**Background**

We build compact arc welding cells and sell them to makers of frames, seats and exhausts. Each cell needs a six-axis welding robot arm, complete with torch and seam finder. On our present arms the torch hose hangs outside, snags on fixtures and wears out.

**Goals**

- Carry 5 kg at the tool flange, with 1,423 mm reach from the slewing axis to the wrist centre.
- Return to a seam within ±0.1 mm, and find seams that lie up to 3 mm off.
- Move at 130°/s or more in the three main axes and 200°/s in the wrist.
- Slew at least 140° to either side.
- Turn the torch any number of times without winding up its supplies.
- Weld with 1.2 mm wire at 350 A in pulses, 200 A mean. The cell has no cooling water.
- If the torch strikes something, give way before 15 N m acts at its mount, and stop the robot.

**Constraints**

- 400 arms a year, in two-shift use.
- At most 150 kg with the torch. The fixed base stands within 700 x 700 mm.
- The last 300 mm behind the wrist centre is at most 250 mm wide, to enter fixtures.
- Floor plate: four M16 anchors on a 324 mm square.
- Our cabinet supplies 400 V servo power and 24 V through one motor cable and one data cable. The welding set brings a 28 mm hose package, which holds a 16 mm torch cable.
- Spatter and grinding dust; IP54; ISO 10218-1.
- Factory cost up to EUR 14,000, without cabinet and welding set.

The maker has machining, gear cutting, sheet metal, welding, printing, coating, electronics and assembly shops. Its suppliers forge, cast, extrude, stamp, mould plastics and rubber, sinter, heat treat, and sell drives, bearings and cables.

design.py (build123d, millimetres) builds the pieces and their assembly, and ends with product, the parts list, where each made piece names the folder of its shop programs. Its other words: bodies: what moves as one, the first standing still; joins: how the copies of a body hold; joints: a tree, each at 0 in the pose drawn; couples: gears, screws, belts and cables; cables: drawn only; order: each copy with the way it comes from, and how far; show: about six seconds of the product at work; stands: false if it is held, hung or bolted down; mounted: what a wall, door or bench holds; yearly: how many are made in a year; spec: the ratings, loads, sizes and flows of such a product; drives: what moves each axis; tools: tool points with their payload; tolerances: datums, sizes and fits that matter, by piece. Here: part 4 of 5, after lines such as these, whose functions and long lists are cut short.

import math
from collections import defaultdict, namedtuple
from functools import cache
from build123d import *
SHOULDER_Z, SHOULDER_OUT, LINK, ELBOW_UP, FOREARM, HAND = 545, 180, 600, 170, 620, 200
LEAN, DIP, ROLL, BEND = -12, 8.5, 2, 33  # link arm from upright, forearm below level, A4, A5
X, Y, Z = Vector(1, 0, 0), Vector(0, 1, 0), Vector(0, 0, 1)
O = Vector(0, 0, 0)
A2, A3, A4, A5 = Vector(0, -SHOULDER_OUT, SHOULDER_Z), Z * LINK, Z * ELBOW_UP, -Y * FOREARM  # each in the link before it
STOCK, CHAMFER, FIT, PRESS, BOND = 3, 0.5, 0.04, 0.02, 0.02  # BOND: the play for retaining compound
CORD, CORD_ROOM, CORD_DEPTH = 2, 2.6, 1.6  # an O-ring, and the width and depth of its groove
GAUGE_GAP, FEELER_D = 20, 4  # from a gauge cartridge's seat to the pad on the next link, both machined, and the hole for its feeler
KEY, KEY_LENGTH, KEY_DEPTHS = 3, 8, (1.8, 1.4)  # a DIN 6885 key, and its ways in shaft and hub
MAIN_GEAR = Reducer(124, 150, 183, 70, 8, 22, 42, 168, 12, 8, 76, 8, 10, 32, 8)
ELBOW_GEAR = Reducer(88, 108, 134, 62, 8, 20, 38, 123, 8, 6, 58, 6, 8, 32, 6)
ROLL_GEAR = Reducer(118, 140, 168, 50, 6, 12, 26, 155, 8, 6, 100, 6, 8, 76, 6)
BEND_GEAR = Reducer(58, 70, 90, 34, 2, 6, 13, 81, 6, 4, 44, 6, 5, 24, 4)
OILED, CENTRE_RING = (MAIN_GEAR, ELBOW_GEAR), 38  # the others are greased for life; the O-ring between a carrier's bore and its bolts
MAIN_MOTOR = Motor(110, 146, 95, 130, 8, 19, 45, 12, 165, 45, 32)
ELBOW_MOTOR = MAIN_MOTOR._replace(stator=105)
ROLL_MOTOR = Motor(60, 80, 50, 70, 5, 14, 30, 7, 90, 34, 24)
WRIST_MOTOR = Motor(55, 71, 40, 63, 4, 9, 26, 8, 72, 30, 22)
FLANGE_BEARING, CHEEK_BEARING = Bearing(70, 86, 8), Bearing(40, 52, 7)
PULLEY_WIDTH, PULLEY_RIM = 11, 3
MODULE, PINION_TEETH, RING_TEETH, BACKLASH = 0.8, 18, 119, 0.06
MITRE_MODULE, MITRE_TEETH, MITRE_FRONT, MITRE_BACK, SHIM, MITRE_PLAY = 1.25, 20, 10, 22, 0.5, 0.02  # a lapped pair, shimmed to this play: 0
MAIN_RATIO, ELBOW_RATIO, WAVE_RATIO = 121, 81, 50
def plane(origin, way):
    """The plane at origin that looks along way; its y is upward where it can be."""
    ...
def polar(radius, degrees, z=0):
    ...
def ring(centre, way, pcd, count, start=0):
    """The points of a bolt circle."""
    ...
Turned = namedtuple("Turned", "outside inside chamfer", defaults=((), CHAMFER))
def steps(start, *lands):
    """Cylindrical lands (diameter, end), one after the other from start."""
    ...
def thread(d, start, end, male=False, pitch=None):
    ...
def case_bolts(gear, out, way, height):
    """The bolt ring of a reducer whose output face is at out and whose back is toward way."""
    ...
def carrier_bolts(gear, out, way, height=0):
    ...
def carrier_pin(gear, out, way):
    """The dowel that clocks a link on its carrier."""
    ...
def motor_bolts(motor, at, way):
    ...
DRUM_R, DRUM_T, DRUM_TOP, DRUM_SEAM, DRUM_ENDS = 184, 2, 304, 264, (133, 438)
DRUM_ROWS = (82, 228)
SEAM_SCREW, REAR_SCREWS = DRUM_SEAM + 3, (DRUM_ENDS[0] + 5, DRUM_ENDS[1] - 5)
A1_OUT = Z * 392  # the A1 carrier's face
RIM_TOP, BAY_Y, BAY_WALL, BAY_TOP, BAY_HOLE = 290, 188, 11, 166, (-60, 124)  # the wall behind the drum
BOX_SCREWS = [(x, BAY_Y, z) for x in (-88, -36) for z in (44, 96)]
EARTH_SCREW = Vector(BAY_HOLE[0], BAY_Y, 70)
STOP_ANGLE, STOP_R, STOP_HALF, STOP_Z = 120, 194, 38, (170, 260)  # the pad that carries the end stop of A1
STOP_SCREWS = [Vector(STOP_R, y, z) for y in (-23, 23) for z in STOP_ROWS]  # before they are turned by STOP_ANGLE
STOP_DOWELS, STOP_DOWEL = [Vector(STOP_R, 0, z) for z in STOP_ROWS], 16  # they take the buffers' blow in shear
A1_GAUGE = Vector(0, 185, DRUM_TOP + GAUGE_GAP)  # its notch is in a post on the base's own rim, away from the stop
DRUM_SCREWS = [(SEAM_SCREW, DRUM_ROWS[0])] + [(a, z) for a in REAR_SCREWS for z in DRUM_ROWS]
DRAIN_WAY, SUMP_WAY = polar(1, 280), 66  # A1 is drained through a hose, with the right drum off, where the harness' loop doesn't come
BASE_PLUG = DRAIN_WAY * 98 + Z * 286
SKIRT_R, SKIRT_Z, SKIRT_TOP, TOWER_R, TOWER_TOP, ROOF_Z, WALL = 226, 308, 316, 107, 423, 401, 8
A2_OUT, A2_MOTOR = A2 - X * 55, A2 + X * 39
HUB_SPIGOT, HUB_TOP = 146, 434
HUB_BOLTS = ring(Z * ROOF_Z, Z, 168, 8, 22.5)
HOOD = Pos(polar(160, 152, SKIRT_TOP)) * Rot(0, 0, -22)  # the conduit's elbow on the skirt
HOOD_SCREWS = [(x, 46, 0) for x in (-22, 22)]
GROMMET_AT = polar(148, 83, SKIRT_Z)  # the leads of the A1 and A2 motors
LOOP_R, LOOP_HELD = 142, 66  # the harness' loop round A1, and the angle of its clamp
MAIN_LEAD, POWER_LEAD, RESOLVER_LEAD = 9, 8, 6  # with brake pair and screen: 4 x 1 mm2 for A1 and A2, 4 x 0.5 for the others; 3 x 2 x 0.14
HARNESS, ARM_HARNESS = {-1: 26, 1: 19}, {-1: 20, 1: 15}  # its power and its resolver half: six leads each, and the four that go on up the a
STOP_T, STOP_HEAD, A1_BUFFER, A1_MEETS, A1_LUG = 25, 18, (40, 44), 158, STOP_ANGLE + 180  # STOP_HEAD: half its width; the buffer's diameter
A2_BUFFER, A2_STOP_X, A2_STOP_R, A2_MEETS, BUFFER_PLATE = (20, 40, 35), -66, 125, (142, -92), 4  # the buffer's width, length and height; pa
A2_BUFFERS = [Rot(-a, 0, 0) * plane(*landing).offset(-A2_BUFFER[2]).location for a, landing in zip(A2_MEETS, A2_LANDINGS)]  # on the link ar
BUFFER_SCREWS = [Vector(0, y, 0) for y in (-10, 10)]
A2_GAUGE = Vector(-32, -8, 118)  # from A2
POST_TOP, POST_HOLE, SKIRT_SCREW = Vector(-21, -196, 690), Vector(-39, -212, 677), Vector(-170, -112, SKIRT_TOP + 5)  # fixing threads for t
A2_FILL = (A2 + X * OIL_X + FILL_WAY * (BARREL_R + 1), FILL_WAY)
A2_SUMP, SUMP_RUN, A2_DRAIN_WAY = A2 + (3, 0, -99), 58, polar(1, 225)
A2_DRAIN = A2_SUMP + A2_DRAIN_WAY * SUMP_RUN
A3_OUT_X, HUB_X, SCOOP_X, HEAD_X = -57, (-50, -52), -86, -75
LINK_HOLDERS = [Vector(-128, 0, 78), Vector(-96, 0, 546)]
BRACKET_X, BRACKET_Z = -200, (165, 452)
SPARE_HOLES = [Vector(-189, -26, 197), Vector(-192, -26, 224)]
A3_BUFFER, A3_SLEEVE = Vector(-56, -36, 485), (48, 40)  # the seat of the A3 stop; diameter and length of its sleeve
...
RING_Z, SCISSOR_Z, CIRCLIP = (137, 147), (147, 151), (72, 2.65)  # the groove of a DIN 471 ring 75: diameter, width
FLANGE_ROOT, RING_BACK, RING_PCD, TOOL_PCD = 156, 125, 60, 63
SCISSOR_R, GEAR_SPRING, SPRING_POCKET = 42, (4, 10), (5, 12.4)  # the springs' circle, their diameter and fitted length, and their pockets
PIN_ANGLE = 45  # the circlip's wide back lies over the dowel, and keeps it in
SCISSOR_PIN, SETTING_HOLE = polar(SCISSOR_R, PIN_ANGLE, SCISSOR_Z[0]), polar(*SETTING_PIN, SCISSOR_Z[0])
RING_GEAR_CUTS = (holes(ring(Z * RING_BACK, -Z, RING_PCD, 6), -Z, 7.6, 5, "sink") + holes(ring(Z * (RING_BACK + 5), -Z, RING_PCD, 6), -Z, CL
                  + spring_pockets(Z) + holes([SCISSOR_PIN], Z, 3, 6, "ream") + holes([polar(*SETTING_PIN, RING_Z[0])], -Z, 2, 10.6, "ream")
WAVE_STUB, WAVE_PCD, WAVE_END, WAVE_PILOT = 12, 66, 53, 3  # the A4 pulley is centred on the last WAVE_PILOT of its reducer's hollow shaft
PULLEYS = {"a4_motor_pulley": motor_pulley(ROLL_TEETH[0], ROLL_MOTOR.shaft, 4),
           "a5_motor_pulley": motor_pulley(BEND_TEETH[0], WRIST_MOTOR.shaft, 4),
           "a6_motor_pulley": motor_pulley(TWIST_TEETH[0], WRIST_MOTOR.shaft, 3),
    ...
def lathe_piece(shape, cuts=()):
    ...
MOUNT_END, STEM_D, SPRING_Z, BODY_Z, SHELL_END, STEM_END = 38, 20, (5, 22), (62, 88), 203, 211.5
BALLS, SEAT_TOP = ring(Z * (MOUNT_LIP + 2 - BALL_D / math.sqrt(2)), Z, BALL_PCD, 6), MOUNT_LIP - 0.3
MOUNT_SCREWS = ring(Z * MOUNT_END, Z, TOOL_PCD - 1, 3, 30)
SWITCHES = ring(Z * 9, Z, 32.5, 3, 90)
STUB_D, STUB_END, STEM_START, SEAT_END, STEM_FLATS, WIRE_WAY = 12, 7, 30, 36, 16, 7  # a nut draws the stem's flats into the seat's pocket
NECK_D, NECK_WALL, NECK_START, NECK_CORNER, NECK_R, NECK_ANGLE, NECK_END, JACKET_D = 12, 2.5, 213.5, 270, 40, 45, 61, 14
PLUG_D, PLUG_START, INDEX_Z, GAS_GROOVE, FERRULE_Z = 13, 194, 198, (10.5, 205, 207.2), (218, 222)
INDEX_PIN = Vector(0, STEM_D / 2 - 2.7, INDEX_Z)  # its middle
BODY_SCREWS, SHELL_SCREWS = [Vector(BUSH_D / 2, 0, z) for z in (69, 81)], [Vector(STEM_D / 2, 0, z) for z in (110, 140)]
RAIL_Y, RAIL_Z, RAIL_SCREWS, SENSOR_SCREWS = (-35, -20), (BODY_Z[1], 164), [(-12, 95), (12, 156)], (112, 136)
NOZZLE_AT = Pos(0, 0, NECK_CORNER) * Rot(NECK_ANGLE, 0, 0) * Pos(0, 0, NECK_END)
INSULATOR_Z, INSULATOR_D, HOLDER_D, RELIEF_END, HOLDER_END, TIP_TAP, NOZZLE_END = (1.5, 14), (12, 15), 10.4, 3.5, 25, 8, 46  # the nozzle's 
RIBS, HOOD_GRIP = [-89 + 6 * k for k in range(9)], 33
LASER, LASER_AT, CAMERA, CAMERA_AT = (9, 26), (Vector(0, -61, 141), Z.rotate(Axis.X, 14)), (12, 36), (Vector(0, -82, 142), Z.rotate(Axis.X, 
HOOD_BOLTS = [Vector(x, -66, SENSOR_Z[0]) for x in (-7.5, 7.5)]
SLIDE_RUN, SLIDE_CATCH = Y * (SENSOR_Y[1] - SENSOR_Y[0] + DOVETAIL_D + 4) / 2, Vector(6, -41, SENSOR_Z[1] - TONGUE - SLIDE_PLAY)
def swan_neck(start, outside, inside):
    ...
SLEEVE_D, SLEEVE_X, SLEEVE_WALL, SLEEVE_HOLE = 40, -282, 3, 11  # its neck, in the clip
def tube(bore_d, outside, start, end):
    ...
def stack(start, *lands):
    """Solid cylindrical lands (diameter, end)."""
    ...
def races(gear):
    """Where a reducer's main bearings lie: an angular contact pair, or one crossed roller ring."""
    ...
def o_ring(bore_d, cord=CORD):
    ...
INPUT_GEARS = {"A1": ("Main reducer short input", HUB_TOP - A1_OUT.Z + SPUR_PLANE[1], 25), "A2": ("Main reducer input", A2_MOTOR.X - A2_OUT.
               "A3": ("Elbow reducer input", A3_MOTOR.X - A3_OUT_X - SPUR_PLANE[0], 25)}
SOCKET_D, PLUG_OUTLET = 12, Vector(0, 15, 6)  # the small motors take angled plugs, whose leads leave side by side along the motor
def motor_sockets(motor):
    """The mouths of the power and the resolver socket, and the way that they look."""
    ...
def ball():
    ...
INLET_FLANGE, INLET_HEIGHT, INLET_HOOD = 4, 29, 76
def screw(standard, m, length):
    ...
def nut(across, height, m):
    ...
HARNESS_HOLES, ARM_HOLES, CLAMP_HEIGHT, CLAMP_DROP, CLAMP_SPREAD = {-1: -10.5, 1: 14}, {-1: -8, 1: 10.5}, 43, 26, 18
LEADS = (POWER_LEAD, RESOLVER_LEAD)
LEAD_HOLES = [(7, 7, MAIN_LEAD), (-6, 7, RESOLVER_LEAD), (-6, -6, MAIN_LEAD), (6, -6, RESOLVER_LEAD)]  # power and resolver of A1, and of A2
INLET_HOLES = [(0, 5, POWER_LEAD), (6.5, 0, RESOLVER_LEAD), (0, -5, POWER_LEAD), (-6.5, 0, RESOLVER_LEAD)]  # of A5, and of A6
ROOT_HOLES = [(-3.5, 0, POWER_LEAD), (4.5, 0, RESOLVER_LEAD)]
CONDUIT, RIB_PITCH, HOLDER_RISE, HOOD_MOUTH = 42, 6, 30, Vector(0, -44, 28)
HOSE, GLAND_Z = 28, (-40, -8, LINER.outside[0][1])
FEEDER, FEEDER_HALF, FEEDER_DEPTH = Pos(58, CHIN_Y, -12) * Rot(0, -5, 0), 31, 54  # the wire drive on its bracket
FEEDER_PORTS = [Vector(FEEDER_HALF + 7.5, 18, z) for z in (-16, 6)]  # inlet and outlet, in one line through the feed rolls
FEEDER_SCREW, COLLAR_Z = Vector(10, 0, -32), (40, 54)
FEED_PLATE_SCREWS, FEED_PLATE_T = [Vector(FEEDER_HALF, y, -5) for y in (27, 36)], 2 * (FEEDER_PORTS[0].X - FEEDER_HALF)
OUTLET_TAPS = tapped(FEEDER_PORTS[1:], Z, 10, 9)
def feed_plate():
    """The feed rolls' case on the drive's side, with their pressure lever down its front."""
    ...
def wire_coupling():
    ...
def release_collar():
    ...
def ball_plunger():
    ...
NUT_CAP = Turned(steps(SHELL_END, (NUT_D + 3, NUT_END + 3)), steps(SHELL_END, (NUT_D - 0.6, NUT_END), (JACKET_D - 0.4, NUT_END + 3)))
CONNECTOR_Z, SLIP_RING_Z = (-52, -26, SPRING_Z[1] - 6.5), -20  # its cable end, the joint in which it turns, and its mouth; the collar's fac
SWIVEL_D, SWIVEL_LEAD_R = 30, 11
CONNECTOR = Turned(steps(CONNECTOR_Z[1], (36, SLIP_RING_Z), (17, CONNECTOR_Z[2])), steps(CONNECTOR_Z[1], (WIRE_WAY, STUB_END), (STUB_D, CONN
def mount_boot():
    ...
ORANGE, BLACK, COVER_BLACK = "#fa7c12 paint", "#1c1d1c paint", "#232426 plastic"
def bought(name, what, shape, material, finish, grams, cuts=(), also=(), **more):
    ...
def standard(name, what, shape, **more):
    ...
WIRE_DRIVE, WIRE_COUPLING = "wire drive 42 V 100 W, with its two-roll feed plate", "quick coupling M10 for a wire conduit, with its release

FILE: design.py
bought("Feed plate", WIRE_DRIVE, feed_plate, "aluminium", "aluminium", 50, OUTLET_TAPS)
bought("Wire coupling", WIRE_COUPLING, wire_coupling, "brass", "nickel", 55, also=[thread(10, O, -Z * 8, male=True)])
bought("Release collar", WIRE_COUPLING, release_collar, "PA6", "#c9d65a plastic", 8)
bought("Mount spring", "crest-to-crest wave spring 50 x 42, FREE 29, 40 N/mm", lambda: tube(42, 50, *SPRING_Z), "spring steel", "steel", 26)
bought("Collision switch", "plunger limit switch M5, 24 V, normally closed, 7 of travel", lambda: stack(-12, (5, 0), (7, 6), (2, SPRING_Z[1] - SWITCHES[0].Z)), "steel", "nickel", 5,
       also=[thread(5, O, -Z * 12, male=True)])
SWIVEL = "rotary torch cable connector M12 x 1, 350 A, with gas seal and an insulated 8-way signal slip ring 24 V 2 A"
bought("Cable connector", SWIVEL, lambda: lathe_piece(CONNECTOR), "brass", "brass", 70, also=[thread(STUB_D, Z * CONNECTOR_Z[2], Z * STUB_END, pitch=1)])
bought("Cable swivel", SWIVEL, lambda: tube(WIRE_WAY, SWIVEL_D, *CONNECTOR_Z[:2]), "brass", "black plastic", 90)  # the torch cable holds it still while A6 turns
bought("Mount boot", "rubber boot 54 x 24", mount_boot, "rubber CR", "black rubber", 12)
bought("Neck sleeve", "glass-braid silicone insulating sleeve 12 x 1, 2.5 kV, 250 C", lambda: swan_neck(FERRULE_Z[1], JACKET_D, NECK_D - 0.2), "silicone", "#34383a rubber", 6)
bought("Nut cap", "silicone insulating cap for a 24 nut", lambda: lathe_piece(NUT_CAP), "silicone", "#4b4f50 rubber", 5)
bought("Contact tip", "contact tip M6 x 30 for 1.2 wire", lambda: lathe_piece(Turned([(6, -6), (6, 0), (7, 0), (7, 16), (4, 24)], steps(-6, (1.4, 24)))), "copper", "copper", 8, also=[thread(6, O, -Z * 6, male=True)])
bought("Line laser", "line laser module 9 x 26, 660 nm 30 mW, 5 V", lambda: stack(-LASER[1], (LASER[0], 0)), "brass", "brass", 8)
bought("Camera head", "micro camera head 12 x 36 with 10 degree lens and 660 nm filter, 5 V", lambda: stack(-CAMERA[1], (CAMERA[0], 0)), "aluminium", "black plastic", 10)
bought("Ball plunger", "spring ball plunger M4 x 9, 0.8 of travel, 8 N", ball_plunger, "stainless steel", "stainless steel", 0.6, also=[thread(4, O, -Z * 9, male=True)])
standard("Clip rod", "ROD M10x70", lambda: stack(-70, (10, 0)))
standard("Nut M10", "ISO4032 M10", lambda: nut(16, 8.4, 10))
standard("Washer M4", "ISO7089 M4", lambda: tube(4.3, 9, 0, 0.8))
standard("Nut M4", "ISO4032 M4", lambda: nut(7, 3.2, 4))
standard("Stem nut", "ISO4035 M12x1", lambda: nut(18, 6, STUB_D))
standard("Seat ball", "BALL 4", ball)
standard("Gas O-ring", "ORING 10x1.5", lambda: o_ring(10, 1.5))
standard("Standoff", "STANDOFF M3x10", lambda: tube(3, STANDOFF_HOLE, 0, STANDOFF))

# ---------------------------------------------------------------- where each copy goes, in the order of assembly
FLOOR = Location()
LINK_AT = Pos(A2) * Rot(LEAN, 0, 0)
ELBOW_AT = LINK_AT * Pos(A3) * Rot(DIP - LEAN, 0, 0)
FOREARM_AT = ELBOW_AT * Pos(A4) * Rot(0, ROLL, 0)
WRIST_AT = FOREARM_AT * Pos(A5) * Rot(BEND, 0, 0)
PLACES, BODIES, JOINS = defaultdict(list), defaultdict(list), []
JOINTS, COUPLES, DRIVES = [], [], []


def at(frame, point, way, spin=0):
    return frame * plane(point, way).location * Rot(0, 0, spin)


def spot(frame, point):
    return [round(v, 3) for v in (frame * Pos(Vector(point))).position]


def heading(frame, way=Z):
    return [round(v, 6) for v in (frame * Pos(Vector(way).normalized())).position - frame.position]


def copy(name, body, place, join=None):
    """Enters one copy; join: (the other copy, how)."""
    PLACES[name].append(place)
    BODIES[body].append(f"{name}-{len(PLACES[name])}")
    if join:
        JOINS.append([BODIES[body][-1], *join])
    return BODIES[body][-1]


def last(name):
    return f"{name}-{len(PLACES[name])}"


def step(names, frame, way=Z, travel=300):
    return {"put": names, "from": heading(frame, way), "travel": travel}


def put(name, body, place, way=Z, travel=300, join=None):
    return step([copy(name, body, place, join)], place, way, travel)


def group(name, inner, frame, way=Z, travel=300):
    return [{"group": name, "steps": inner}, step([f"@{name}"], frame, way, travel)]


def screws(kind, m, length, body, frame, points, way):
    """Screws go in with medium thread locker, except the earth screw and those that bear on ABS."""
    norm, finish = {"Cap screw": ("ISO4762", "blackened steel"), "Painted screw": ("ISO4762", ORANGE), "Bright screw": ("ISO4762", "zinc steel"),
                    "Button screw": ("ISO7380", "stainless steel"), "Black screw": ("ISO7380", "blackened steel"),
                    "Countersunk screw": ("ISO10642", "blackened steel"), "Set screw": ("ISO4026", "blackened steel")}[kind]
    name = standard(f"{kind} M{m}x{length}", f"{norm} M{m}x{length}", lambda: screw(norm, m, length), finish=finish)
    return step([copy(name, body, at(frame, p, way)) for p in points], frame, way, length + 3)


def washered(kind, m, length, body, frame, points, way):
    """Screws on washers, which keep their preload off the casting's yield point."""
    bore_d, outside, thick = {8: (8.4, 16, 1.6), 10: (10.5, 20, 2)}[m]
    name = standard(f"Washer M{m}", f"ISO7089 M{m}", lambda: tube(bore_d, outside, 0, thick))
    return [step([copy(name, body, at(frame, p, way)) for p in points], frame, way, length), screws(kind, m, length, body, frame, [p + way * thick for p in points], way)]


def dowels(d, length, body, frame, points, way, into, how="press"):
    """Dowel pins, half sunk in the piece that is there."""
    name = standard(f"Dowel {d}x{length}", f"ISO2338 {d}x{length}", lambda: stack(0, (d, length)))
    return step([copy(name, body, at(frame, p - way * length / 2, way), (into, how)) for p in points], frame, way, length + 3)


def seal(bore_d, body, place, way):
    """An O-ring in a face that looks along way."""
    name = standard(f"O-ring {bore_d}", f"ORING {bore_d}x{CORD}", lambda: o_ring(bore_d))
    return put(name, body, place * Pos(-way * CORD_DEPTH / 2), way)


def hinge(name, on, moves, place, limits=None, way=Z):
    JOINTS.append({"name": name, "type": "hinge", "on": on, "moves": moves, "at": spot(place, O), "axis": heading(place, way), **({"range": limits} if limits else {})})


def reducer(label, gear, case_at, carrier_at, housing, output, wave=None):
    """The copies of one reducer; a strain wave unit comes with its wave generator in it."""
    return [copy(f"{label} case", housing, case_at), copy(f"{label} carrier", output, carrier_at), copy(f"{label} seal", housing, case_at),
            *[copy(f"{label} bearing", housing, case_at * Pos(0, 0, z)) for z, _ in races(gear)], *([copy(f"{label} input", wave, carrier_at)] if wave else [])]


def cycloidal(size, gear, case_at, carrier_at, housing, output, length):
    """A main axis' reducer takes its pin on the bench, and goes into its housing on an O-ring; its carrier takes another."""
    unit = reducer(f"{size} reducer", gear, case_at, carrier_at, housing, output)
    pin = put(f"Diamond pin {gear.pin}", output, at(carrier_at, carrier_pin(gear, O, Z)[0], -Z), travel=20, join=(unit[1], "press"))
    return [seal(gear.body, housing, case_at * Pos(0, 0, gear.ear1), -Z), *group(f"{housing} reducer", [{"put": unit}, pin], case_at, -Z),
            screws("Cap screw", gear.case_m, length, housing, case_at, case_bolts(gear, O, Z, gear.ear0), -Z),
            seal(gear.carrier - 10, output, carrier_at, -Z)]


def servo(axis, label, place, body, rated, peak, speed, **more):
    """The copies of one motor, with its rotor's hinge and its drive."""
    unit = [copy(f"{label} {part}", f"{axis} rotor" if part == "rotor" else body, place) for part in ("stator", "rotor", "brake", "resolver")]
    hinge(f"{axis} motor", body, f"{axis} rotor", place)
    DRIVES.append({"joint": axis, "by": unit[:2], "rated": rated, "peak": peak, "speed": speed, "brake": True, **more})
    return {"put": unit}


def geared_motor(axis, size, motor, place, body, ratio, rating):
    """A main axis' motor takes its pinion on the bench, and goes into the reducer."""
    rotor, (pinion, _, length) = f"{axis} rotor", INPUT_GEARS[axis]
    bench = [servo(axis, f"{size} motor", place, body, *rating), put(pinion, rotor, place),
             screws("Cap screw", 6, length, rotor, place, [Z * (motor.reach + length - 10)], Z)]
    COUPLES.append({"follows": f"{axis} motor", "drive": axis, "ratio": ratio, "between": [last(pinion), last(f"{size} reducer carrier")], "unit": True})
    mouths, way = motor_sockets(motor)
    return [seal(motor.spigot, body, place, -Z), *group(f"{axis} drive", bench, place, -Z), screws("Cap screw", motor.m, 25, body, place, motor_bolts(motor, -Z * motor.plate, Z), -Z),
            step([copy("Motor plug", body, at(place, p, way)) for p in mouths], place, way, 14)]


def belted_motor(axis, label, motor, place, body, teeth_at, m, rating, **more):
    """A wrist axis' motor takes its pulley on the bench, and its plugs just before it slides home. A4's pulley has its rim toward the motor, so that the motor draws out of its belt."""
    rotor, length = f"{axis} rotor", 4 if m == 3 else 8
    fitted = (place * Pos(0, 0, teeth_at + PULLEY_WIDTH) * Rot(180, 0, 0), -Z) if motor is ROLL_MOTOR else (place * Pos(0, 0, teeth_at), Z)
    bench = [servo(axis, label, place, body, *rating, **more), put(f"{axis} motor pulley", rotor, *fitted),
             screws("Set screw", m, length, rotor, place, [(-motor.shaft / 2 - length, 0, teeth_at + PULLEY_WIDTH / 2)], -X),
             step([copy("Angled plug", body, at(place, p, Y)) for p in motor_sockets(motor)[0]], place, Y, 6)]
    return group(f"{axis} drive", bench, place, -Z)


def lay_belt(axis, body, place, driven):
    name = copy(f"{axis} belt", body, place)
    COUPLES.append({"follows": f"{axis} motor", "drive": driven, "between": [f"{axis} motor pulley-1", f"{axis} pulley-1"], "belt": name})
    return {"put": [name], "in_place": "threaded" if axis == "A4" else "wound"}  # an endless belt, slid over the driven pulley and tensioned by shifting the motor


def bearing(label, place, way, shaft, housing):
    """shaft, housing: each ring's body, and its join unless it is clamped; glue is retaining compound."""
    return step([copy(f"{label} {race}", body, place, join) for race, (body, *join) in (("inner", shaft), ("outer", housing))], place, way)


def gauge(body, place):
    """A cartridge takes its feeler on the bench."""
    bench = [{"put": [copy("Gauge cartridge", body, place)]}, step([copy("Feeler sleeve", body, place, (last("Gauge cartridge"), "glue")), copy("Feeler pin", body, place)], place, Z, 30)]
    return group(last("Gauge cartridge").lower(), bench, place, Z, GAUGE_GAP + 2)


def buffer(axis, body, place):
    """A buffer comes with its pad bonded to its plate."""
    plate = copy(f"{axis} buffer plate", body, place)
    return step([plate, copy(f"{axis} buffer pad", body, place, (plate, "glue"))], place, Z, 20)


def key(body, frame, z, shaft):
    """Keys and their hubs go on with retaining compound."""
    return put("Parallel key", body, at(frame, (SHAFT_D / 2 - KEY_DEPTHS[0], 0, z), X), travel=3, join=(shaft, "glue"))


def slid_in(name, frame, lift):
    """It comes in from the side, past the motor's end, and is then set down against lift."""
    return {"put": [name], "path": [[way.length * v for v in heading(frame, way)] for way in (lift, Z * 100)]}


def end_screw(body, place):
    return [put("End washer", body, place, travel=8), screws("Button screw", 4, 10, body, place, [Z], Z)]


A1_GEAR_AT, A1_MOTOR_AT = at(FLOOR, A1_OUT, -Z), at(FLOOR, Z * HUB_TOP, -Z, -90)
LOOP_CLAMP_AT, EARTH_AT = Rot(0, 0, LOOP_HELD) * Pos(LOOP_R, 0, SKIRT_Z), at(FLOOR, EARTH_SCREW + Y * BOX_WALL, Y)
STOP_AT, HATCH_AT, SHROUDS_AT = Rot(0, 0, STOP_ANGLE), at(ELBOW_AT, X * HATCH_X, X), ELBOW_AT * Pos(A4) * SHROUD_AT
A2_GEAR_AT, A2_MOTOR_AT = at(LINK_AT, X * A2_OUT.X, X), at(FLOOR, A2_MOTOR, -X, 180)
A3_GEAR_AT, A3_MOTOR_AT = at(LINK_AT, A3 + A3_OUT, X), at(ELBOW_AT, A3_MOTOR, -X)
A4_GEAR_AT, A4_MOTOR_AT = at(FOREARM_AT, A4_FACE, Y), at(ELBOW_AT, ROLL_MOTOR_AT, -Y, -90)
A5_GEAR_AT, FEEDER_AT = at(FOREARM_AT, A5_OUT, X), ELBOW_AT * FEEDER
HALVES = (FOREARM_AT, FOREARM_AT * HALF_TURN)
A5_MOTOR_AT, A6_MOTOR_AT = (at(half, WRIST_MOTOR_AT, -X, 90) for half in HALVES)
ROOT_GROMMETS = [at(half, ROOT_INLET, Y, 180) for half in HALVES]
CROSS_AT, PINION_AT, FLANGE_AT = at(WRIST_AT, O, X, 180 / MITRE_TEETH - 180 / PINION_TEETH), at(WRIST_AT, X * SHAFT_X, -Y, 180 / PINION_TEETH), at(WRIST_AT, O, -Y)
TRUNNION_AT, TOOL_AT = at(FOREARM_AT, A5, X), FLANGE_AT * Pos(0, 0, HAND)
A4_PULLEY_AT, A5_PULLEY_AT = A4_GEAR_AT * Pos(0, 0, WAVE_END + PULLEY_RIM), A5_GEAR_AT * Pos(0, 0, FORK - BELT_X) * Rot(180, 0, 0)

# The controller reads A2 = -90 with the link arm upright, and A3 = 0 with the forearm in line with it.
hinge("A1", "base", "column", Pos(A1_OUT), [-155, 155])
hinge("A2", "column", "link", A2_GEAR_AT, [a + 90 - LEAN for a in (-180, 50)])
hinge("A3", "link", "elbow", A3_GEAR_AT, [a - 90 - DIP + LEAN for a in (-110, 170)])
hinge("A4", "elbow", "forearm", A4_GEAR_AT, [a - ROLL for a in (-165, 165)])
hinge("A5", "forearm", "wrist", A5_GEAR_AT, [a - BEND for a in (-140, 140)])
hinge("A6", "wrist", "flange", FLANGE_AT * Pos(0, 0, FLANGE_SEAT_Y))  # endless: all that crosses it goes through the rotary connector
hinge("A4 input", "elbow", "A4 wave", A4_GEAR_AT)
hinge("A5 input", "forearm", "A5 wave", A5_GEAR_AT)
hinge("A6 pinion", "wrist", "pinion", PINION_AT * Pos(0, 0, PINION_SEATS[1]))
hinge("A6 input", "wrist", "cross shaft", CROSS_AT * Pos(0, 0, WEB_X))
COUPLES += [{"follows": "A4 input", "drive": "A4", "ratio": -WAVE_RATIO, "between": ["Roll reducer input-1", "Roll reducer carrier-1"], "unit": True},
            {"follows": "A5 input", "drive": "A5", "ratio": WAVE_RATIO + 1, "between": ["Bend reducer input-1", "Bend reducer case-1"], "unit": True},
            {"follows": "A6 pinion", "drive": "A6", "ratio": -RING_TEETH / PINION_TEETH, "between": ["Pinion shaft-1", "Ring gear-1"]},
            {"follows": "A6 input", "drive": "A6 pinion", "ratio": -1, "between": ["Mitre gear-2", "Mitre gear-1"]}]

ORDER = [
    # base, drum and A1
    {"put": [copy("Base", "base", FLOOR)]},
    put("Taper plug", "base", at(FLOOR, BASE_PLUG, DRAIN_WAY)),
    put("Harness grommet", "base", at(FLOOR, (BAY_HOLE[0], BAY_Y - BAY_WALL, BAY_HOLE[1]), -Y), travel=20, join=("Base-1", "press")),
    *cycloidal("Main", MAIN_GEAR, A1_GEAR_AT, A1_GEAR_AT, "base", "column", 35),
    *group("left drum", [{"put": [copy("Drum left", "base", FLOOR)]}, put("Seam strip", "base", FLOOR, Y, 30, ("Drum left-1", "weld"))], FLOOR, polar(1, 200)),
    *group("right drum", [{"put": [copy("Drum right", "base", FLOOR)]}, put("Cable guide", "base", at(FLOOR, polar(DRUM_R - 0.04, *GUIDE_SCREW), -polar(1, GUIDE_SCREW[0])), travel=30),
                          screws("Button screw", 5, 12, "base", FLOOR, [polar(DRUM_R + DRUM_T, *GUIDE_SCREW)], polar(1, GUIDE_SCREW[0]))], FLOOR, polar(1, 351)),
    *[screws("Button screw", 5, 8, "base", FLOOR, [polar(DRUM_R + DRUM_T, a, z)], polar(1, a)) for a, z in DRUM_SCREWS + [(SEAM_SCREW, DRUM_ROWS[1])]],
    *group("column", [{"put": [copy("Column", "column", FLOOR)]}, put("Hub plate", "column", FLOOR, -Z),
                      screws("Cap screw", 8, 25, "column", FLOOR, [p + Z * (HUB_PLATE.outside[0][1] - ROOF_Z) for p in HUB_BOLTS], -Z),
                      put("Harness clamp", "column", LOOP_CLAMP_AT, -Z), screws("Cap screw", 6, 50, "column", LOOP_CLAMP_AT, [-Z * CLAMP_HEIGHT], -Z)], FLOOR),
    step([copy("Hub washer", "column", at(A1_GEAR_AT, p, -Z)) for p in carrier_bolts(MAIN_GEAR, O, Z, A1_OUT.Z - HUB_FLOOR)], A1_GEAR_AT, -Z, 35),
    screws("Cap screw", 10, 35, "column", A1_GEAR_AT, carrier_bolts(MAIN_GEAR, O, Z, A1_OUT.Z - HUB_FLOOR - HUB_WASHER_T), -Z),
    put("Oil plug", "column", at(FLOOR, A2_DRAIN, A2_DRAIN_WAY), travel=30), *[put("Taper plug", "column", at(FLOOR, *place), travel=24) for place in (A2_FILL, A1_FILL)],
    *gauge("column", Pos(A1_GAUGE)), *gauge("column", at(FLOOR, A2 + A2_GAUGE, X)), screws("Bright screw", 8, 10, "column", FLOOR, [POST_TOP], Z),
    screws("Black screw", 6, 8, "column", FLOOR, [POST_HOLE], -Y), screws("Set screw", 10, 10, "column", FLOOR, [SKIRT_SCREW], Z),
    put("Column grommet", "column", Pos(GROMMET_AT + Z * WALL), travel=30, join=("Column-1", "press")),
    put("Hood grommet", "column", HOOD * Rot(0, 0, 180), travel=30, join=("Column-1", "press")),
    put("Conduit elbow", "column", HOOD), screws("Cap screw", 5, 12, "column", HOOD, [Vector(p) + Z * 5 for p in HOOD_SCREWS], Z),
    *geared_motor("A1", "Main", MAIN_MOTOR, A1_MOTOR_AT, "column", 1 - MAIN_RATIO, (600, 1200, 156)),
    # A2 and the link arm
    *cycloidal("Main", MAIN_GEAR, at(FLOOR, A2_OUT, X), A2_GEAR_AT, "column", "link", 35),
    *geared_motor("A2", "Main", MAIN_MOTOR, A2_MOTOR_AT, "column", -MAIN_RATIO, (600, 1200, 156)),
    *group("link arm", [{"put": [copy("Link arm", "link", LINK_AT)]}, *[seal(CENTRE_RING, "link", place, Z) for place in (A2_GEAR_AT, A3_GEAR_AT)],
                        *[buffer("A2", "link", LINK_AT * place) for place in A2_BUFFERS],
                        *[screws("Painted screw", 5, 12, "link", LINK_AT * place, [p + Z * BUFFER_PLATE for p in BUFFER_SCREWS], Z) for place in A2_BUFFERS]], LINK_AT, -X),
    *washered("Painted screw", 10, 40, "link", A2_GEAR_AT, carrier_bolts(MAIN_GEAR, O, Z, HEAD_X - A2_OUT.X), -Z),
    screws("Black screw", 8, 10, "link", LINK_AT, SPARE_HOLES, -X),
    *[put(name, "link", at(LINK_AT, A3_BUFFER, X)) for name in ("A3 buffer", "Stop pin")],
    # the elbow housing with A3 and A4, built on the bench
    *group("elbow", [
        {"put": [copy("Elbow housing", "elbow", ELBOW_AT)]},
        *cycloidal("Elbow", ELBOW_GEAR, at(ELBOW_AT, A3_OUT, X), A3_GEAR_AT, "elbow", "link", 30),
        put("Motor collar", "elbow", ELBOW_AT, X),
        *[screws("Button screw", 4, 10, "elbow", ELBOW_AT, [p + way * (SHROUD_WALL + 0.72)], way) for p, way in COLLAR_SCREWS],
        *geared_motor("A3", "Elbow", ELBOW_MOTOR, A3_MOTOR_AT, "elbow", ELBOW_RATIO, (205, 490, 227)),
        *group("A4 reducer", [{"put": reducer("Roll reducer", ROLL_GEAR, at(ELBOW_AT, A4_OUT, Y), A4_GEAR_AT, "elbow", "forearm", "A4 wave")},
                              put("A4 pulley", "A4 wave", A4_PULLEY_AT),
                              screws("Cap screw", 3, 20, "A4 wave", A4_PULLEY_AT, [c.at for c in PULLEYS["a4_pulley"].cuts], Z)], ELBOW_AT, -Y),
        screws("Cap screw", 6, 25, "elbow", ELBOW_AT, case_bolts(ROLL_GEAR, A4_OUT, Y, ROLL_GEAR.ear0), -Y),
        # the belt is fed in through the hatch and over the reducer's pulley; the motor's pulley enters its loop, and the motor is shifted to tension it
        lay_belt("A4", "elbow", at(ELBOW_AT, A4_OUT + Y * (WAVE_END + PULLEY_RIM + PULLEY_WIDTH - 1), -Y), "A4 input"),
        *belted_motor("A4", "Roll motor", ROLL_MOTOR, A4_MOTOR_AT, "elbow", ROLL_MOTOR.reach - PULLEY_WIDTH, 4, (50, 120, 390)),
        step([copy("Washer M4", "elbow", at(A4_MOTOR_AT, p, -Z)) for p in motor_bolts(ROLL_MOTOR, -Z * ROLL_MOTOR.plate, Z)], A4_MOTOR_AT, -Z, 20),
        screws("Cap screw", 4, 16, "elbow", A4_MOTOR_AT, motor_bolts(ROLL_MOTOR, -Z * (ROLL_MOTOR.plate + 0.8), Z), -Z),
        put("Hatch gasket", "elbow", HATCH_AT), put("Belt hatch", "elbow", HATCH_AT * Pos(0, 0, GASKET_ROOM)),
        screws("Button screw", 4, 12, "elbow", ELBOW_AT, [p + X * (GASKET_ROOM + LID_T) for p in HATCH_SCREWS], X),
        *[put(name, "elbow", at(ELBOW_AT, HEAD_WALL, -Y), -Z) for name in ("Bore liner", "Hose gland")],
        screws("Cap screw", 4, 16, "elbow", ELBOW_AT, [p - Y * GLAND_Z[1] for p in LINER_SCREWS], Y),
        *gauge("elbow", at(ELBOW_AT, A3_GAUGE, X)),
        *[put("Taper plug", "elbow", at(ELBOW_AT, *place)) for place in ELBOW_PLUGS]], ELBOW_AT, X),
    *washered("Painted screw", 8, 35, "link", A3_GEAR_AT, carrier_bolts(ELBOW_GEAR, O, Z, HEAD_X - A3_OUT_X), -Z),
    # the forearm
    put("Diamond pin 6", "forearm", at(A4_GEAR_AT, carrier_pin(ROLL_GEAR, O, Z)[0], -Z), travel=15, join=("Roll reducer carrier-1", "press")),
    *group("forearm", [{"put": [copy("Forearm", "forearm", FOREARM_AT)]}, put("Shroud seal", "forearm", at(FOREARM_AT, -Y * ROOT, Y), join=("Forearm-1", "glue")),
                       put("Liner seal", "forearm", at(FOREARM_AT, A4_FACE, -Y), -Z, join=("Forearm-1", "press"))], FOREARM_AT, -Y),
    *washered("Cap screw", 8, 30, "forearm", FOREARM_AT, carrier_bolts(ROLL_GEAR, -Y * A4_HEADS, Y), -Y),
    step([copy("Blanking plug", "forearm", at(FOREARM_AT, p, -Y), ("Forearm-1", "press")) for p in carrier_bolts(ROLL_GEAR, -Y * TUNNEL_END, Y) if abs(p.Z) > 1], FOREARM_AT, -Y),
    step([copy("Blanking plug", "forearm", at(half, p, Y), ("Forearm-1", "press")) for half in HALVES for p in ROOT_PLUGS], FOREARM_AT, Y, 10),
    *[put("Tunnel cap", "forearm", half * Pos(TUNNEL_CAP), travel=10, join=("Forearm-1", "press")) for half in HALVES],
    *[screws("Set screw", 6, 8, "forearm", half, PRONG_PLUGS, -X) for half in HALVES],
    *[put("Vent", "forearm", at(half, FOREARM_VENT, VENT_WAY), travel=20) for half in HALVES],
    screws("Bright screw", 5, 10, "forearm", FOREARM_AT, BELLY_SCREWS, BELLY_WAY), screws("Black screw", 10, 12, "forearm", FOREARM_AT, [BELLY_BOSS], -Z),
    # the wrist, built on the bench
    *group("wrist", [
        {"put": [copy("Wrist body", "wrist", WRIST_AT)]},
        step(reducer("Bend reducer", BEND_GEAR, at(WRIST_AT, -X * FORK, X), A5_GEAR_AT, "wrist", "forearm", "A5 wave"), WRIST_AT, -X),
        screws("Cap screw", 4, 14, "wrist", WRIST_AT, case_bolts(BEND_GEAR, -X * FORK, X, BEND_GEAR.ear0), -X),
        step([copy("Mitre gear", "pinion", PINION_AT)], WRIST_AT, X),

        *group("pinion", [{"put": [copy("Pinion shaft", "pinion", PINION_AT)]},
                          bearing("Pinion bearing", PINION_AT * Pos(0, 0, PINION_SEATS[1]), -Z, ("pinion",), ("wrist",)),
                          put("Spacer tube", "pinion", PINION_AT, -Z),
                          bearing("Mitre bearing", PINION_AT * Pos(0, 0, PINION_SEATS[0]), -Z, ("pinion",), ("wrist",)),
                          put("Shim", "pinion", PINION_AT, -Z), key("pinion", PINION_AT, MITRE_KEY, "Pinion shaft-1")], PINION_AT),
        step([copy("Washer M4", "wrist", at(WRIST_AT, p, -Y)) for p in KEEPER_SCREWS], WRIST_AT, -Y, 30),
        screws("Button screw", 4, 8, "wrist", WRIST_AT, [p - Y * 0.8 for p in KEEPER_SCREWS], -Y),
        *end_screw("pinion", at(PINION_AT, Z * MITRE_FRONT, -Z)), screws("Set screw", 6, 8, "wrist", WRIST_AT, [KEY_HOLE - Y * 0.5], Y),
        bearing("Cheek bearing", TRUNNION_AT * Pos(0, 0, CHEEK_X - CHEEK_BEARING.width), Z, ("forearm", "Trunnion-1", "glue"), ("wrist", "Wrist body-1", "glue")),
        put("Wrist seal", "wrist", FLANGE_AT * Pos(0, 0, GEAR_ROOM_Y - SEAL.width), join=("Wrist body-1", "press")),
        dowels(3, 10, "wrist", WRIST_AT, NOSE_PINS[1:], -Y, "Wrist body-1"),
        put("Diamond pin 3", "wrist", at(WRIST_AT, NOSE_PINS[0], -Y, NOSE_PIN_ANGLE + 90), travel=13, join=("Wrist body-1", "press")),
        *group("nose", [{"put": [copy("Wrist nose", "wrist", WRIST_AT)]},
                        put("Wrist seal", "wrist", FLANGE_AT * Pos(0, 0, FLANGE_SEAT_Y + FLANGE_BEARING.width + 2), -Z, join=("Wrist nose-1", "press")),
                        bearing("Flange bearing", FLANGE_AT * Pos(0, 0, FLANGE_SEAT_Y), -Z, ("flange", "Hollow flange-1", "press"), ("wrist",)),
                        put("Clamp ring", "wrist", WRIST_AT, Y), screws("Cap screw", 3, 8, "wrist", WRIST_AT, [c.at for c in CLAMP_CUTS], Y),
                        put("Hollow flange", "flange", FLANGE_AT),
                        *group("ring gear", [{"put": [copy("Ring gear", "flange", FLANGE_AT)]},
                                             step([copy("Scissor spring", "flange", at(FLANGE_AT * Rot(0, 0, a), (SCISSOR_R, -GEAR_SPRING[1] / 2, SCISSOR_Z[0]), Y))
                                                   for a in range(0, 360, 90)], FLANGE_AT),
                                             {**put("Scissor gear", "flange", FLANGE_AT), "turn": {"at": spot(FLANGE_AT, O), "axis": heading(FLANGE_AT), "angle": 360 / RING_TEETH}},
                                             dowels(3, 8, "flange", FLANGE_AT, [SCISSOR_PIN - Z], Z, "Ring gear-1"),
                                             put("Circlip", "flange", FLANGE_AT * Pos(0, 0, SCISSOR_Z[1] + 0.1) * Rot(0, 0, PIN_ANGLE + 180), join=("Ring gear-1", "snap"))], FLANGE_AT, -Z),
                        screws("Cap screw", 4, 35, "flange", FLANGE_AT, [c.at for c in RING_GEAR_CUTS if c.kind == "drill"], -Z)], FLANGE_AT),
        # the gears are greased, and the nose goes on with flange sealant
        *[screws("Countersunk screw", 4, grip + NOSE_BITE, "wrist", WRIST_AT, [p + way * (grip - FIT / 2)], way) for p, way, grip in NOSE_SCREWS],
        screws("Set screw", 4, 4, "wrist", WRIST_AT, [SETTING_PLUG + Y * 0.6], Y),
        *gauge("wrist", at(WRIST_AT, A6_GAUGE, A6_WAY))], FOREARM_AT, -Y),
    # pilot sleeve and trunnion bring the wrist into line, before its carrier is pinned and screwed
    put("Pilot sleeve", "forearm", A5_GEAR_AT, -Z, join=("Forearm-1", "glue")),
    *group("trunnion", [{"put": [copy("Trunnion", "forearm", TRUNNION_AT)]},
                        bearing("Cross bearing", TRUNNION_AT * Pos(0, 0, CROSS_SEAT[0]), -Z, ("cross shaft", "Cross shaft-1", "glue"), ("forearm", "Trunnion-1", "glue")),
                        *group("cross shaft", [{"put": [copy("Cross shaft", "cross shaft", CROSS_AT)]}, key("cross shaft", CROSS_AT, SHAFT_X + MITRE_KEY, "Cross shaft-1"),
                                               *[put(name, "cross shaft", CROSS_AT * Pos(0, 0, SHAFT_X)) for name in ("Mitre gear", "Shim")]], CROSS_AT, -Z)], TRUNNION_AT),
    screws("Button screw", 4, 10, "forearm", TRUNNION_AT, [c.at for c in TRUNNION_CUTS], Z),
    dowels(4, 8, "forearm", A5_GEAR_AT, carrier_pin(BEND_GEAR, O, Z), -Z, "Forearm-1", "glue"),
    screws("Cap screw", 5, 16, "forearm", A5_GEAR_AT, carrier_bolts(BEND_GEAR, O, Z, FORK - WEB_X), -Z),
    # the wrist's motors, belts and covers; the covers' rims go on with a non-setting sealant
    put("A5 pulley", "A5 wave", A5_PULLEY_AT), screws("Cap screw", 4, 45, "A5 wave", A5_PULLEY_AT, [Z * (PULLEY_WIDTH - 5)], Z),
    key("cross shaft", CROSS_AT, PULLEY_KEY, "Cross shaft-1"), put("A6 pulley", "cross shaft", CROSS_AT * Pos(0, 0, BELT_X)),
    *end_screw("cross shaft", CROSS_AT * Pos(0, 0, CROSS_END)),
    *belted_motor("A5", "Wrist motor", WRIST_MOTOR, A5_MOTOR_AT, "forearm", BELT_X - FORK - 0.5, 4, (33, 73, 390)),
    *belted_motor("A6", "Wrist motor", WRIST_MOTOR, A6_MOTOR_AT, "forearm", BELT_X - FORK - 0.5, 3, (14, 28, 858), **{"with": "A5"}),
    *[screws("Cap screw", 4, 14, "forearm", half, motor_bolts(WRIST_MOTOR, WRIST_MOTOR_AT - X * (WEB_X - FORK), X), -X) for half in HALVES],
    *[lay_belt(axis, "forearm", at(half, A5 - X * (BELT_X + 1), -X), f"{axis} input") for axis, half in zip(("A5", "A6"), HALVES)],
    *[slid_in(copy("Cap gasket", "forearm", at(half, X * TUNNEL_X, X), ("Forearm-1", "glue")), half, CAP_SLANT * 11) for half in HALVES],
    *[slid_in(copy("Motor cap", "forearm", half), half, CAP_SLANT * 8) for half in HALVES],
    *[screws("Button screw", 4, 40, "forearm", half, [CAP_SCREW], X) for half in HALVES],
    *[put("Belt cover", "forearm", half, -X, 60) for half in HALVES],
    *[screws("Button screw", 4, 25, "forearm", half, [(-PRONG_X - COVER_HEIGHT, y, z) for y, z in COVER_SCREWS], -X) for half in HALVES],
    *gauge("forearm", at(FOREARM_AT, A5 + A5_GAUGE, X)),
    *[put("Lead grommet", "forearm", place, travel=10, join=("Forearm-1", "press")) for place in ROOT_GROMMETS],
    # the wrist's leads are coiled round the open neck; then the shroud closes over them, its right half swung down past the chin
    {**put("Shroud right", "elbow", SHROUDS_AT, X.rotate(Axis.Y, -SHROUD_SWING)), "turn": {"at": spot(SHROUDS_AT, O), "axis": heading(SHROUDS_AT, -Y), "angle": SHROUD_SWING}},
    put("Shroud left", "elbow", SHROUDS_AT, -X),
    *[screws("Button screw", 4, 10, "elbow", SHROUDS_AT, [c.at - c.way * 0.24], c.way) for c in SHROUD_CUTS[1] + SHROUD_CUTS[-1]],
    screws("Cap screw", 4, 12, "elbow", SHROUDS_AT, [p - X * EAR_T for p in EAR_SCREWS], -X),
    step([copy("Nut M4", "elbow", at(SHROUDS_AT, p + X * EAR_T, X)) for p in EAR_SCREWS], SHROUDS_AT, X, 10),
    put("Shroud grommet", "elbow", at(ELBOW_AT, A4 + LEAD_INLET - LEAD_WAY * 0.1, LEAD_WAY), travel=12, join=("Shroud left-1", "clamp")),
    *gauge("elbow", at(ELBOW_AT, A4 + A4_GAUGE, SEAM_WAY)),
    # the A1 stop and the connector box
    *group("A1 stop", [{"put": [copy("Stop plate", "base", STOP_AT)]}, *[buffer("A1", "base", at(STOP_AT, *place)) for place in A1_BUFFERS]], STOP_AT, X),
    screws("Cap screw", 10, 45, "base", STOP_AT, [p + X * STOP_T for p in STOP_SCREWS], X),
    dowels(STOP_DOWEL, 40, "base", STOP_AT, STOP_DOWELS, X, "Base-1"),  # the reamer goes through plate and base together, once the plate is screwed on
    put("Connector box", "base", FLOOR, Y), screws("Cap screw", 6, 16, "base", FLOOR, [Vector(p) + Y * BOX_WALL for p in BOX_SCREWS], Y),
    put("Earth terminal", "base", EARTH_AT, travel=20), screws("Bright screw", 6, 16, "base", EARTH_AT, [Z], Z),  # on a spot that is masked from the paint
    screws("Button screw", 4, 8, "base", FLOOR, [OUTER_EARTH], -X),
    step([copy(name, "base", at(FLOOR, MOTOR_INLET, X)) for name in ("Motor inlet", "Motor inlet hood")], FLOOR, X, 40),
    screws("Cap screw", 4, 12, "base", FLOOR, [p + X * INLET_FLANGE for p in INLET_SCREWS], X),
    put("Data socket", "base", at(FLOOR, DATA_INLET, X), travel=40), put("Socket nut", "base", at(FLOOR, DATA_INLET - X * WALL, -X), travel=20),
    put("Box gasket", "base", at(FLOOR, Y * (BOX_RIM + GASKET_T), -Y), -Z),
    *group("box lid", [{"put": [copy("Box lid", "base", at(FLOOR, Y * BOX_BACK, -Y))]},
                       step([copy("Standoff", "base", at(FLOOR, p, -Y), ("Box lid-1", "press")) for p in STANDOFFS], FLOOR, Y, 20),
                       put("Resolver board", "base", BOARD_AT.location),
                       screws("Button screw", 3, 8, "base", BOARD_AT.location, [(u, v, BOARD_T) for u, v in BOARD_HOLES], Z)], FLOOR, Y),
    screws("Button screw", 4, 12, "base", FLOOR, [p + Y * (BOX_BACK - BOX_RIM) for p in LID_SCREWS], Y),
    # conduit holders, hose bracket and wire drive
    put("Conduit holder", "link", at(LINK_AT, LINK_HOLDERS[0], -X)),
    {"put": [copy("Conduit holder", "link", at(LINK_AT, LINK_HOLDERS[1], -X))], "path": [[22 * v for v in heading(LINK_AT)], [-150, 0, 0]]},
    screws("Cap screw", 6, 12, "link", LINK_AT, [p - X * 4 for p in LINK_HOLDERS], -X),
    put("Conduit end clamp", "elbow", at(ELBOW_AT, ELBOW_HOLDER, -X, 90)), screws("Cap screw", 6, 12, "elbow", ELBOW_AT, [ELBOW_HOLDER - X * 4], -X),
    put("Hose bracket", "link", LINK_AT, -X), screws("Bright screw", 10, 20, "link", LINK_AT, [(BRACKET_X - HOSE_T, 0, BRACKET_Z[0])], -X),
    put("Clip rod", "link", at(LINK_AT, (SLEEVE_X + SLEEVE_D / 2 + 8, 0, BRACKET_Z[1]), -X)),
    put("Nut M10", "link", at(LINK_AT, (BRACKET_X - HOSE_T, 0, BRACKET_Z[1]), -X)),
    put("Hose clip", "link", LINK_AT * Pos(SLEEVE_X, 0, BRACKET_Z[1]), -X),
    put("Hose sleeve", "link", LINK_AT, -Z, 30, ("Hose clip-1", "clamp")),
    put("Feeder bracket", "elbow", ELBOW_AT, -Y, 30), screws("Bright screw", 5, 16, "elbow", ELBOW_AT, [Vector(p) - Y * FEEDER_T for p in FEEDER_SCREWS], -Y),
    *group("wire drive", [{"put": [copy(name, "elbow", FEEDER_AT) for name in ("Wire drive", "Feed plate")]},
                          screws("Cap screw", 4, 25, "elbow", FEEDER_AT, [p + X * FEED_PLATE_T for p in FEED_PLATE_SCREWS], X),
                          step([copy(name, "elbow", FEEDER_AT * Pos(FEEDER_PORTS[1])) for name in ("Wire coupling", "Release collar")], FEEDER_AT, Z, 20),
                          screws("Bright screw", 5, 10, "elbow", FEEDER_AT, [FEEDER_SCREW], -Y)], ELBOW_AT, -Z, 160),
    screws("Bright screw", 5, 16, "elbow", ELBOW_AT, [p - Y * FEEDER_T for p in FEEDER_BOLTS], -Y),
    put("Diamond pin 4", "flange", TOOL_AT * Pos(Y * TOOL_PCD / 2), travel=13, join=("Hollow flange-1", "press")),
    *group("mount", [
        {"put": [copy("Mount housing", "flange", TOOL_AT)]},
        *group("spring plate", [{"put": [copy("Spring plate", "flange", TOOL_AT)]}, *[put("Collision switch", "flange", TOOL_AT * Pos(p)) for p in SWITCHES]], TOOL_AT),
        put("Mount spring", "flange", TOOL_AT),
        *group("stem", [{"put": [copy("Mount seat", "flange", TOOL_AT)]}, step([copy("Seat ball", "flange", TOOL_AT * Pos(p), ("Mount seat-1", "glue")) for p in BALLS], TOOL_AT),
                        put("Torch stem", "flange", TOOL_AT), put("Stem nut", "flange", at(TOOL_AT, Z * SPRING_Z[1], -Z)),
                        dowels(3, 5, "flange", TOOL_AT, [INDEX_PIN], Y, "Torch stem-1")], TOOL_AT),
        put("Mount plate", "flange", TOOL_AT), screws("Countersunk screw", 3, 20, "flange", TOOL_AT, [p - Z * FIT for p in MOUNT_SCREWS], Z),
        step([copy("Cable connector", "flange", TOOL_AT), copy("Cable swivel", "wrist", TOOL_AT)], TOOL_AT, -Z)], TOOL_AT),
    screws("Bright screw", 4, 45, "flange", TOOL_AT, ring(Z * MOUNT_END, Z, TOOL_PCD, 6), Z),
    put("Mount boot", "flange", TOOL_AT),
    *group("shell", [{"put": [copy("Torch shell", "flange", TOOL_AT)]}, put("Torch body", "flange", TOOL_AT, -Z),
                     screws("Set screw", 6, 12, "flange", TOOL_AT, [p + X * 12 for p in BODY_SCREWS], X),
                     *group("sensor", [{"put": [copy("Sensor housing", "flange", TOOL_AT)]}, put("Sensor rail", "flange", TOOL_AT, Y),
                                       screws("Cap screw", 4, 16, "flange", TOOL_AT, [(0, RAIL_Y[1] - 5, z) for z in SENSOR_SCREWS], Y)], TOOL_AT, -Y),
                     screws("Cap screw", 4, 20, "flange", TOOL_AT, [(x, RAIL_Y[0] + 5, z) for x, z in RAIL_SCREWS], -Y),
                     *[put(name, "flange", at(TOOL_AT, *place), travel=50, join=("Sensor housing-1", "glue")) for name, place in (("Line laser", LASER_AT), ("Camera head", CAMERA_AT))],
                     put("Sensor hood", "flange", TOOL_AT, -Z),
                     screws("Cap screw", 4, 40, "flange", TOOL_AT, [p - Z * HOOD_GRIP for p in HOOD_BOLTS], -Z),
                     put("Ball plunger", "flange", TOOL_AT * Pos(SLIDE_CATCH), travel=30), put("Sensor window", "flange", TOOL_AT, -Y, 70, ("Ball plunger-1", "snap"))], TOOL_AT),
    screws("Set screw", 6, 12, "flange", TOOL_AT, [p + X * 12 for p in SHELL_SCREWS], X),
    *group("neck", [{"put": [copy("Torch neck", "flange", TOOL_AT)]}, put("Neck nut", "flange", TOOL_AT, -Z),
                    put("Neck ferrule", "flange", TOOL_AT, -Z, join=("Torch neck-1", "solder")), put("Tip holder", "flange", TOOL_AT * NOZZLE_AT, join=("Torch neck-1", "solder")),
                    {"put": [copy("Neck sleeve", "flange", TOOL_AT, ("Torch neck-1", "press"))], "along": "Torch neck-1"},
                    put("Gas O-ring", "flange", TOOL_AT * Pos(0, 0, sum(GAS_GROOVE[1:]) / 2), -Z)], TOOL_AT),
    {"put": [copy("Nut cap", "flange", TOOL_AT, ("Neck nut-1", "press"))], "along": "Torch neck-1"},
    put("Contact tip", "flange", TOOL_AT * NOZZLE_AT * Pos(0, 0, HOLDER_END), travel=60),
    *group("nozzle", [{"put": [copy("Gas nozzle", "flange", TOOL_AT * NOZZLE_AT)]},
                      put("Nozzle insulator", "flange", TOOL_AT * NOZZLE_AT, -Z, join=("Gas nozzle-1", "crimp"))], TOOL_AT * NOZZLE_AT, travel=60),
]


# ---------------------------------------------------------------- cables
FRAMES = {"base": FLOOR, "column": FLOOR, "link": LINK_AT, "elbow": ELBOW_AT, "forearm": FOREARM_AT, "wrist": WRIST_AT, "flange": TOOL_AT}


def via(body, point, way, frame=None):
    frame = frame or FRAMES[body]
    return [body, spot(frame, point), heading(frame, way)]


def cable(d, *points, finish="black rubber"):
    return {"d": d, "finish": finish, "through": list(points)}


def harness_loop(side):
    """From the connector box round the pedestal in a rolling loop, to the clamp under the column."""
    r = LOOP_R + side * CLAMP_SPREAD
    return cable(HARNESS[side], via("base", FAN_OUT + X * HARNESS_HOLES[side], -Y), via("base", (BAY_HOLE[0] + HARNESS_HOLES[side], BAY_Y - BAY_WALL, BAY_HOLE[1]), -Y),
                 via("base", polar(114 + 6 * side, 86, BAY_HOLE[1] - 16 * side), X), via("base", polar(r, -12, 120), polar(1, -102)), via("base", polar(r, -47, 201), Z),
                 via("column", polar(r, -12, 282), polar(1, 78)), *[via("column", (side * CLAMP_SPREAD, y, -CLAMP_DROP), Y, LOOP_CLAMP_AT) for y in (-8, 9)])


def arm_harness(side):
    """From the clamp on, up to the conduit's elbow."""
    return cable(ARM_HARNESS[side], via("column", (side * CLAMP_SPREAD, 9, -CLAMP_DROP), Y, LOOP_CLAMP_AT), via("column", polar(LOOP_R + 2 + 11 * side, 122, 250), polar(1, 210)),
                 via("column", (-ARM_HOLES[side], 0, -WALL / 2), Z, HOOD), via("column", HOOD_MOUTH - X * ARM_HOLES[side], -Y, HOOD))


def plug_end(body, motor, place, k):
    mouths, way = motor_sockets(motor)
    return via(body, *((Z * 46, -Z) if way == X else (PLUG_OUTLET, -Y)), at(place, mouths[k], way))


def column_lead(place, k, hole, *on_the_way):
    """A lead that leaves the harness beyond its clamp, under the skirt, for the A1 or A2 motor."""
    u, v, d = hole
    return cable(d, via("column", ((2 * k - 1) * CLAMP_SPREAD, 9, -CLAMP_DROP), Y, LOOP_CLAMP_AT), via("column", GROMMET_AT + (u, v, 0), Z), via("column", GROMMET_AT + (u, v, 16), Z),
                 *on_the_way, plug_end("column", MAIN_MOTOR, place, k))


def elbow_lead(motor, place, k, rise, *on_the_way):
    """A lead from the conduit's end clamp, back under the housing's chin, to the A3 or A4 motor."""
    return cable(LEADS[k], via("elbow", CLAMP_END + (4 - 7 * k, 6, rise - 40), -Y), via("elbow", (-45, -261 - 7 * k, rise + 10), (1, 0, -0.5)),
                 via("elbow", (-24 + 7 * k, CHIN_Y, rise), Y), via("elbow", (34, -160 - 7 * k, rise), X), *on_the_way, plug_end("elbow", motor, place, k))


def wrist_lead(side, place, k):
    """A lead into the shroud, three times round the forearm's neck for the twist of A4, and through the root to its motor."""
    coil = lambda body, frame, a, y: via(body, plane(Y * y, -Y).from_local_coords(polar(COIL_R[side][k], a)), plane(O, -Y).from_local_coords(polar(1, a + 90)), frame)
    turns = [coil("forearm", FOREARM_AT, a, LEAD_Y + 22 - 4 * k - a / 42) for a in range(360, 1510 - 180 * side, 60)]
    inlet = plane(A4 + LEAD_INLET, LEAD_WAY).from_local_coords(INLET_HOLES[2 * side + k][:2])
    return cable(LEADS[k], via("elbow", CLAMP_END + (8 * k - 4, 6, 13 - 8 * side), -Y), via("elbow", inlet + LEAD_WAY, -LEAD_WAY), via("elbow", inlet - LEAD_WAY * 4, -LEAD_WAY),
                 coil("elbow", ELBOW_AT * Pos(A4), 310, LEAD_Y + 9), *turns, *[via("forearm", (ROOT_HOLES[k][0], 0, z), -Z, ROOT_GROMMETS[side]) for z in (0, -WALL)],
                 plug_end("forearm", WRIST_MOTOR, place, k), finish="#3f6fa3 rubber")


def wrist_bow(offset, way):
    """Between the cheeks, a cable bows over A5, and so has the length for the straight wrist"""
    return via("wrist", offset + Z * WRIST_BOW, way, WRIST_AT * Rot(-BEND / 2, 0, 0))


def slip_ring_lead(d, under, **more):
    """From the rotary connector's standing half, beside the torch cable through the hollow axes, into the hose package."""
    offset = Vector(under.X, 0, under.Y).normalized() * SWIVEL_LEAD_R
    return cable(d, *[via("wrist", offset - Y * y, Y) for y in (HAND + CONNECTOR_Z[0], THROAT_END)], wrist_bow(offset, Y), via("forearm", offset - Y * (TUNNEL_END + 20), Y),
                 via("elbow", HEAD_WALL + offset, Y), via("elbow", HOSE_END, Y), **more)


def ribbed(*stations):
    body, path = stations[0][0], Edge.make_spline([Vector(s[1]) for s in stations], [Vector(s[2]) for s in stations])
    count, across, rib = 4 * round(path.length / RIB_PITCH), X + Z, []
    for k in range(count + 1):
        centre, along = path @ (k / count), path % (k / count)
        across = along.cross(across).normalized()
        rib.append(via(body, centre + across * CONDUIT / 2, along.cross(across), FLOOR))
    return [via(body, path @ (k / 6), path % (k / 6), FLOOR) for k in range(7)], cable(3, *rib, finish="black plastic")


def strap(place, turns):
    """It is wound round hose package and wire conduit."""
    return cable(5, *[via("link", polar(16.5, a, a / 90 - 2 * turns) + X * (10 if a % 360 == 0 else 0), polar(1, a + 90), place) for a in range(0, 360 * turns + 1, 90)], finish="black fabric")


CLAMP_END = ELBOW_HOLDER + (-HOLDER_RISE, -22, 0)
LOW_HOLD, HIGH_HOLD = (p - X * HOLDER_RISE for p in LINK_HOLDERS)
WEAR_RING = [via("column", Z * z, Z, at(FLOOR, (-153, -144, 448), (0.15, -0.45, 1))) for z in (-14, 14)]
STRAP_AT, STRAP_SPAN = at(LINK_AT, (-381, -22, -23), (0.3, -0.1, 1), 80), 19
TOP_STRAP_AT = at(LINK_AT, (-302, 8, 516), (0.3, 1, 0.5), 20)
HOSE_RING = [via("link", Z * z, Z, at(LINK_AT, (-190, 88, 556), (1, 0.55, 0.3))) for z in (-14, 14)]
LOW_RUN, LOW_RIBS = ribbed(via("column", HOOD_MOUTH - Y * 2, -Y, HOOD), via("column", (-176, -52, 352), (0.15, -1, 0.35)), WEAR_RING[0])
HIGH_RUN, HIGH_RIBS = ribbed(via("link", HIGH_HOLD + Z * 17, Z), via("link", (-165, 0, 620), (-1, -0.35, 0.55)))
ELBOW_RUN, ELBOW_RIBS = ribbed(via("elbow", (-209, -55, 64), (0.05, -1, 0.25)), via("elbow", CLAMP_END + Y * 46, -Y))
HOSE_END, FAN_OUT, COIL_R, WRIST_BOW = A4 - Y * 30, Vector(BAY_HOLE[0], BAY_Y + 2 * BOX_WALL, BAY_HOLE[1]), ((73, 65), (56, 48)), 6
# Rails, all from the cabinet, which holds the fuses, the six amplifiers, the brake outputs and the two-channel stop circuit that cuts them:
#   motor cable, rectangular connector, 30 poles and earth: 3 x 400 V for each motor, 11 A peak for A1 and A2, 7 A for A3, 3 A for A4, 2 A for A5 and A6; brakes 24 V, 3.5 A in all;
#     its earth goes to the base's earth screw, and with each motor's lead to that motor's link
#   data cable, round socket: 24 V, 0.3 A and the serial link for the resolver board, whose J2 to J7 take the resolvers of A1 to A6, 4 V 8 kHz 40 mA each
#   hose package, from the welding set: 350 A in pulses and 200 A mean, which this gas-cooled head bears at 150 C; gas, wire;
#     42 V, 3 A for the wire drive; 5 V and video for the seam sensor (six ways of the slip ring), 24 V for the collision switches (stop circuit, two ways)
# Power and resolver harness share the two conduits, and each motor has one lead from either.
CABLES = [
    cable(24, via("base", MOTOR_INLET + X * (INLET_HEIGHT + INLET_HOOD), X), via("base", (170, 355, 60), (0, 1, -0.4)), via("base", (80, 440, 12), -X),
          via("base", (-50, 340, 12), (-1, -1.2, 0)), via("base", (-235, 150, 12), (-1, -1, 0)), via("base", (-400, -30, 12), (-2, -3, 0))),
    cable(8, via("base", DATA_INLET + X * 22, X), via("base", (190, 260, 60), (1, 1.5, -1)), via("base", (210, 430, 4), Y)),

    *[cable(MAIN_LEAD if k < 2 else POWER_LEAD, via("base", MOTOR_INLET + (-WALL - 2, -6, 30 - 12 * k), -X), via("base", FAN_OUT + X * HARNESS_HOLES[-1], -Y)) for k in range(6)],
    cable(4, via("base", MOTOR_INLET + (-WALL - 2, -8, -39), -X), via("base", (-98, 225, 66), -Y), via("base", (19, 0, 3), -X, EARTH_AT), finish="#a5c626 plastic"),
    cable(5, via("base", DATA_INLET - X * 14, -X), via("base", (*BOARD_INLET, 9), -Z, BOARD_AT.location)),
    *[cable(RESOLVER_LEAD, via("base", (u + 6, v, 9), Z, BOARD_AT.location), via("base", FAN_OUT + X * HARNESS_HOLES[1], -Y)) for u, v in BOARD_PLUGS],
    *[half(side) for side in HARNESS for half in (harness_loop, arm_harness)],
    *[column_lead(A1_MOTOR_AT, k, LEAD_HOLES[k], via("column", (56 - 8 * k, 140, 520), Z)) for k in (0, 1)],
    *[column_lead(A2_MOTOR_AT, k, LEAD_HOLES[2 + k], via("column", (130 + 8 * k, 92, 410 - 10 * k), (1, -1, 0.3))) for k in (0, 1)],
    cable(CONDUIT, via("column", HOOD_MOUTH + Y * 8, -Y, HOOD), *LOW_RUN, WEAR_RING[1],
          via("link", LOW_HOLD - Z * 16, Z), via("link", LOW_HOLD + Z * 15, Z), finish="black corrugated plastic"),
    cable(CONDUIT + 7, *WEAR_RING, finish="black plastic"),
    *[cable(d, via("link", LOW_HOLD + (4, y, 15), Z), via("link", (-143, y, 300), Z), via("link", HIGH_HOLD + (0, y, -15), Z)) for d, y in zip(ARM_HARNESS.values(), ARM_HOLES.values())],
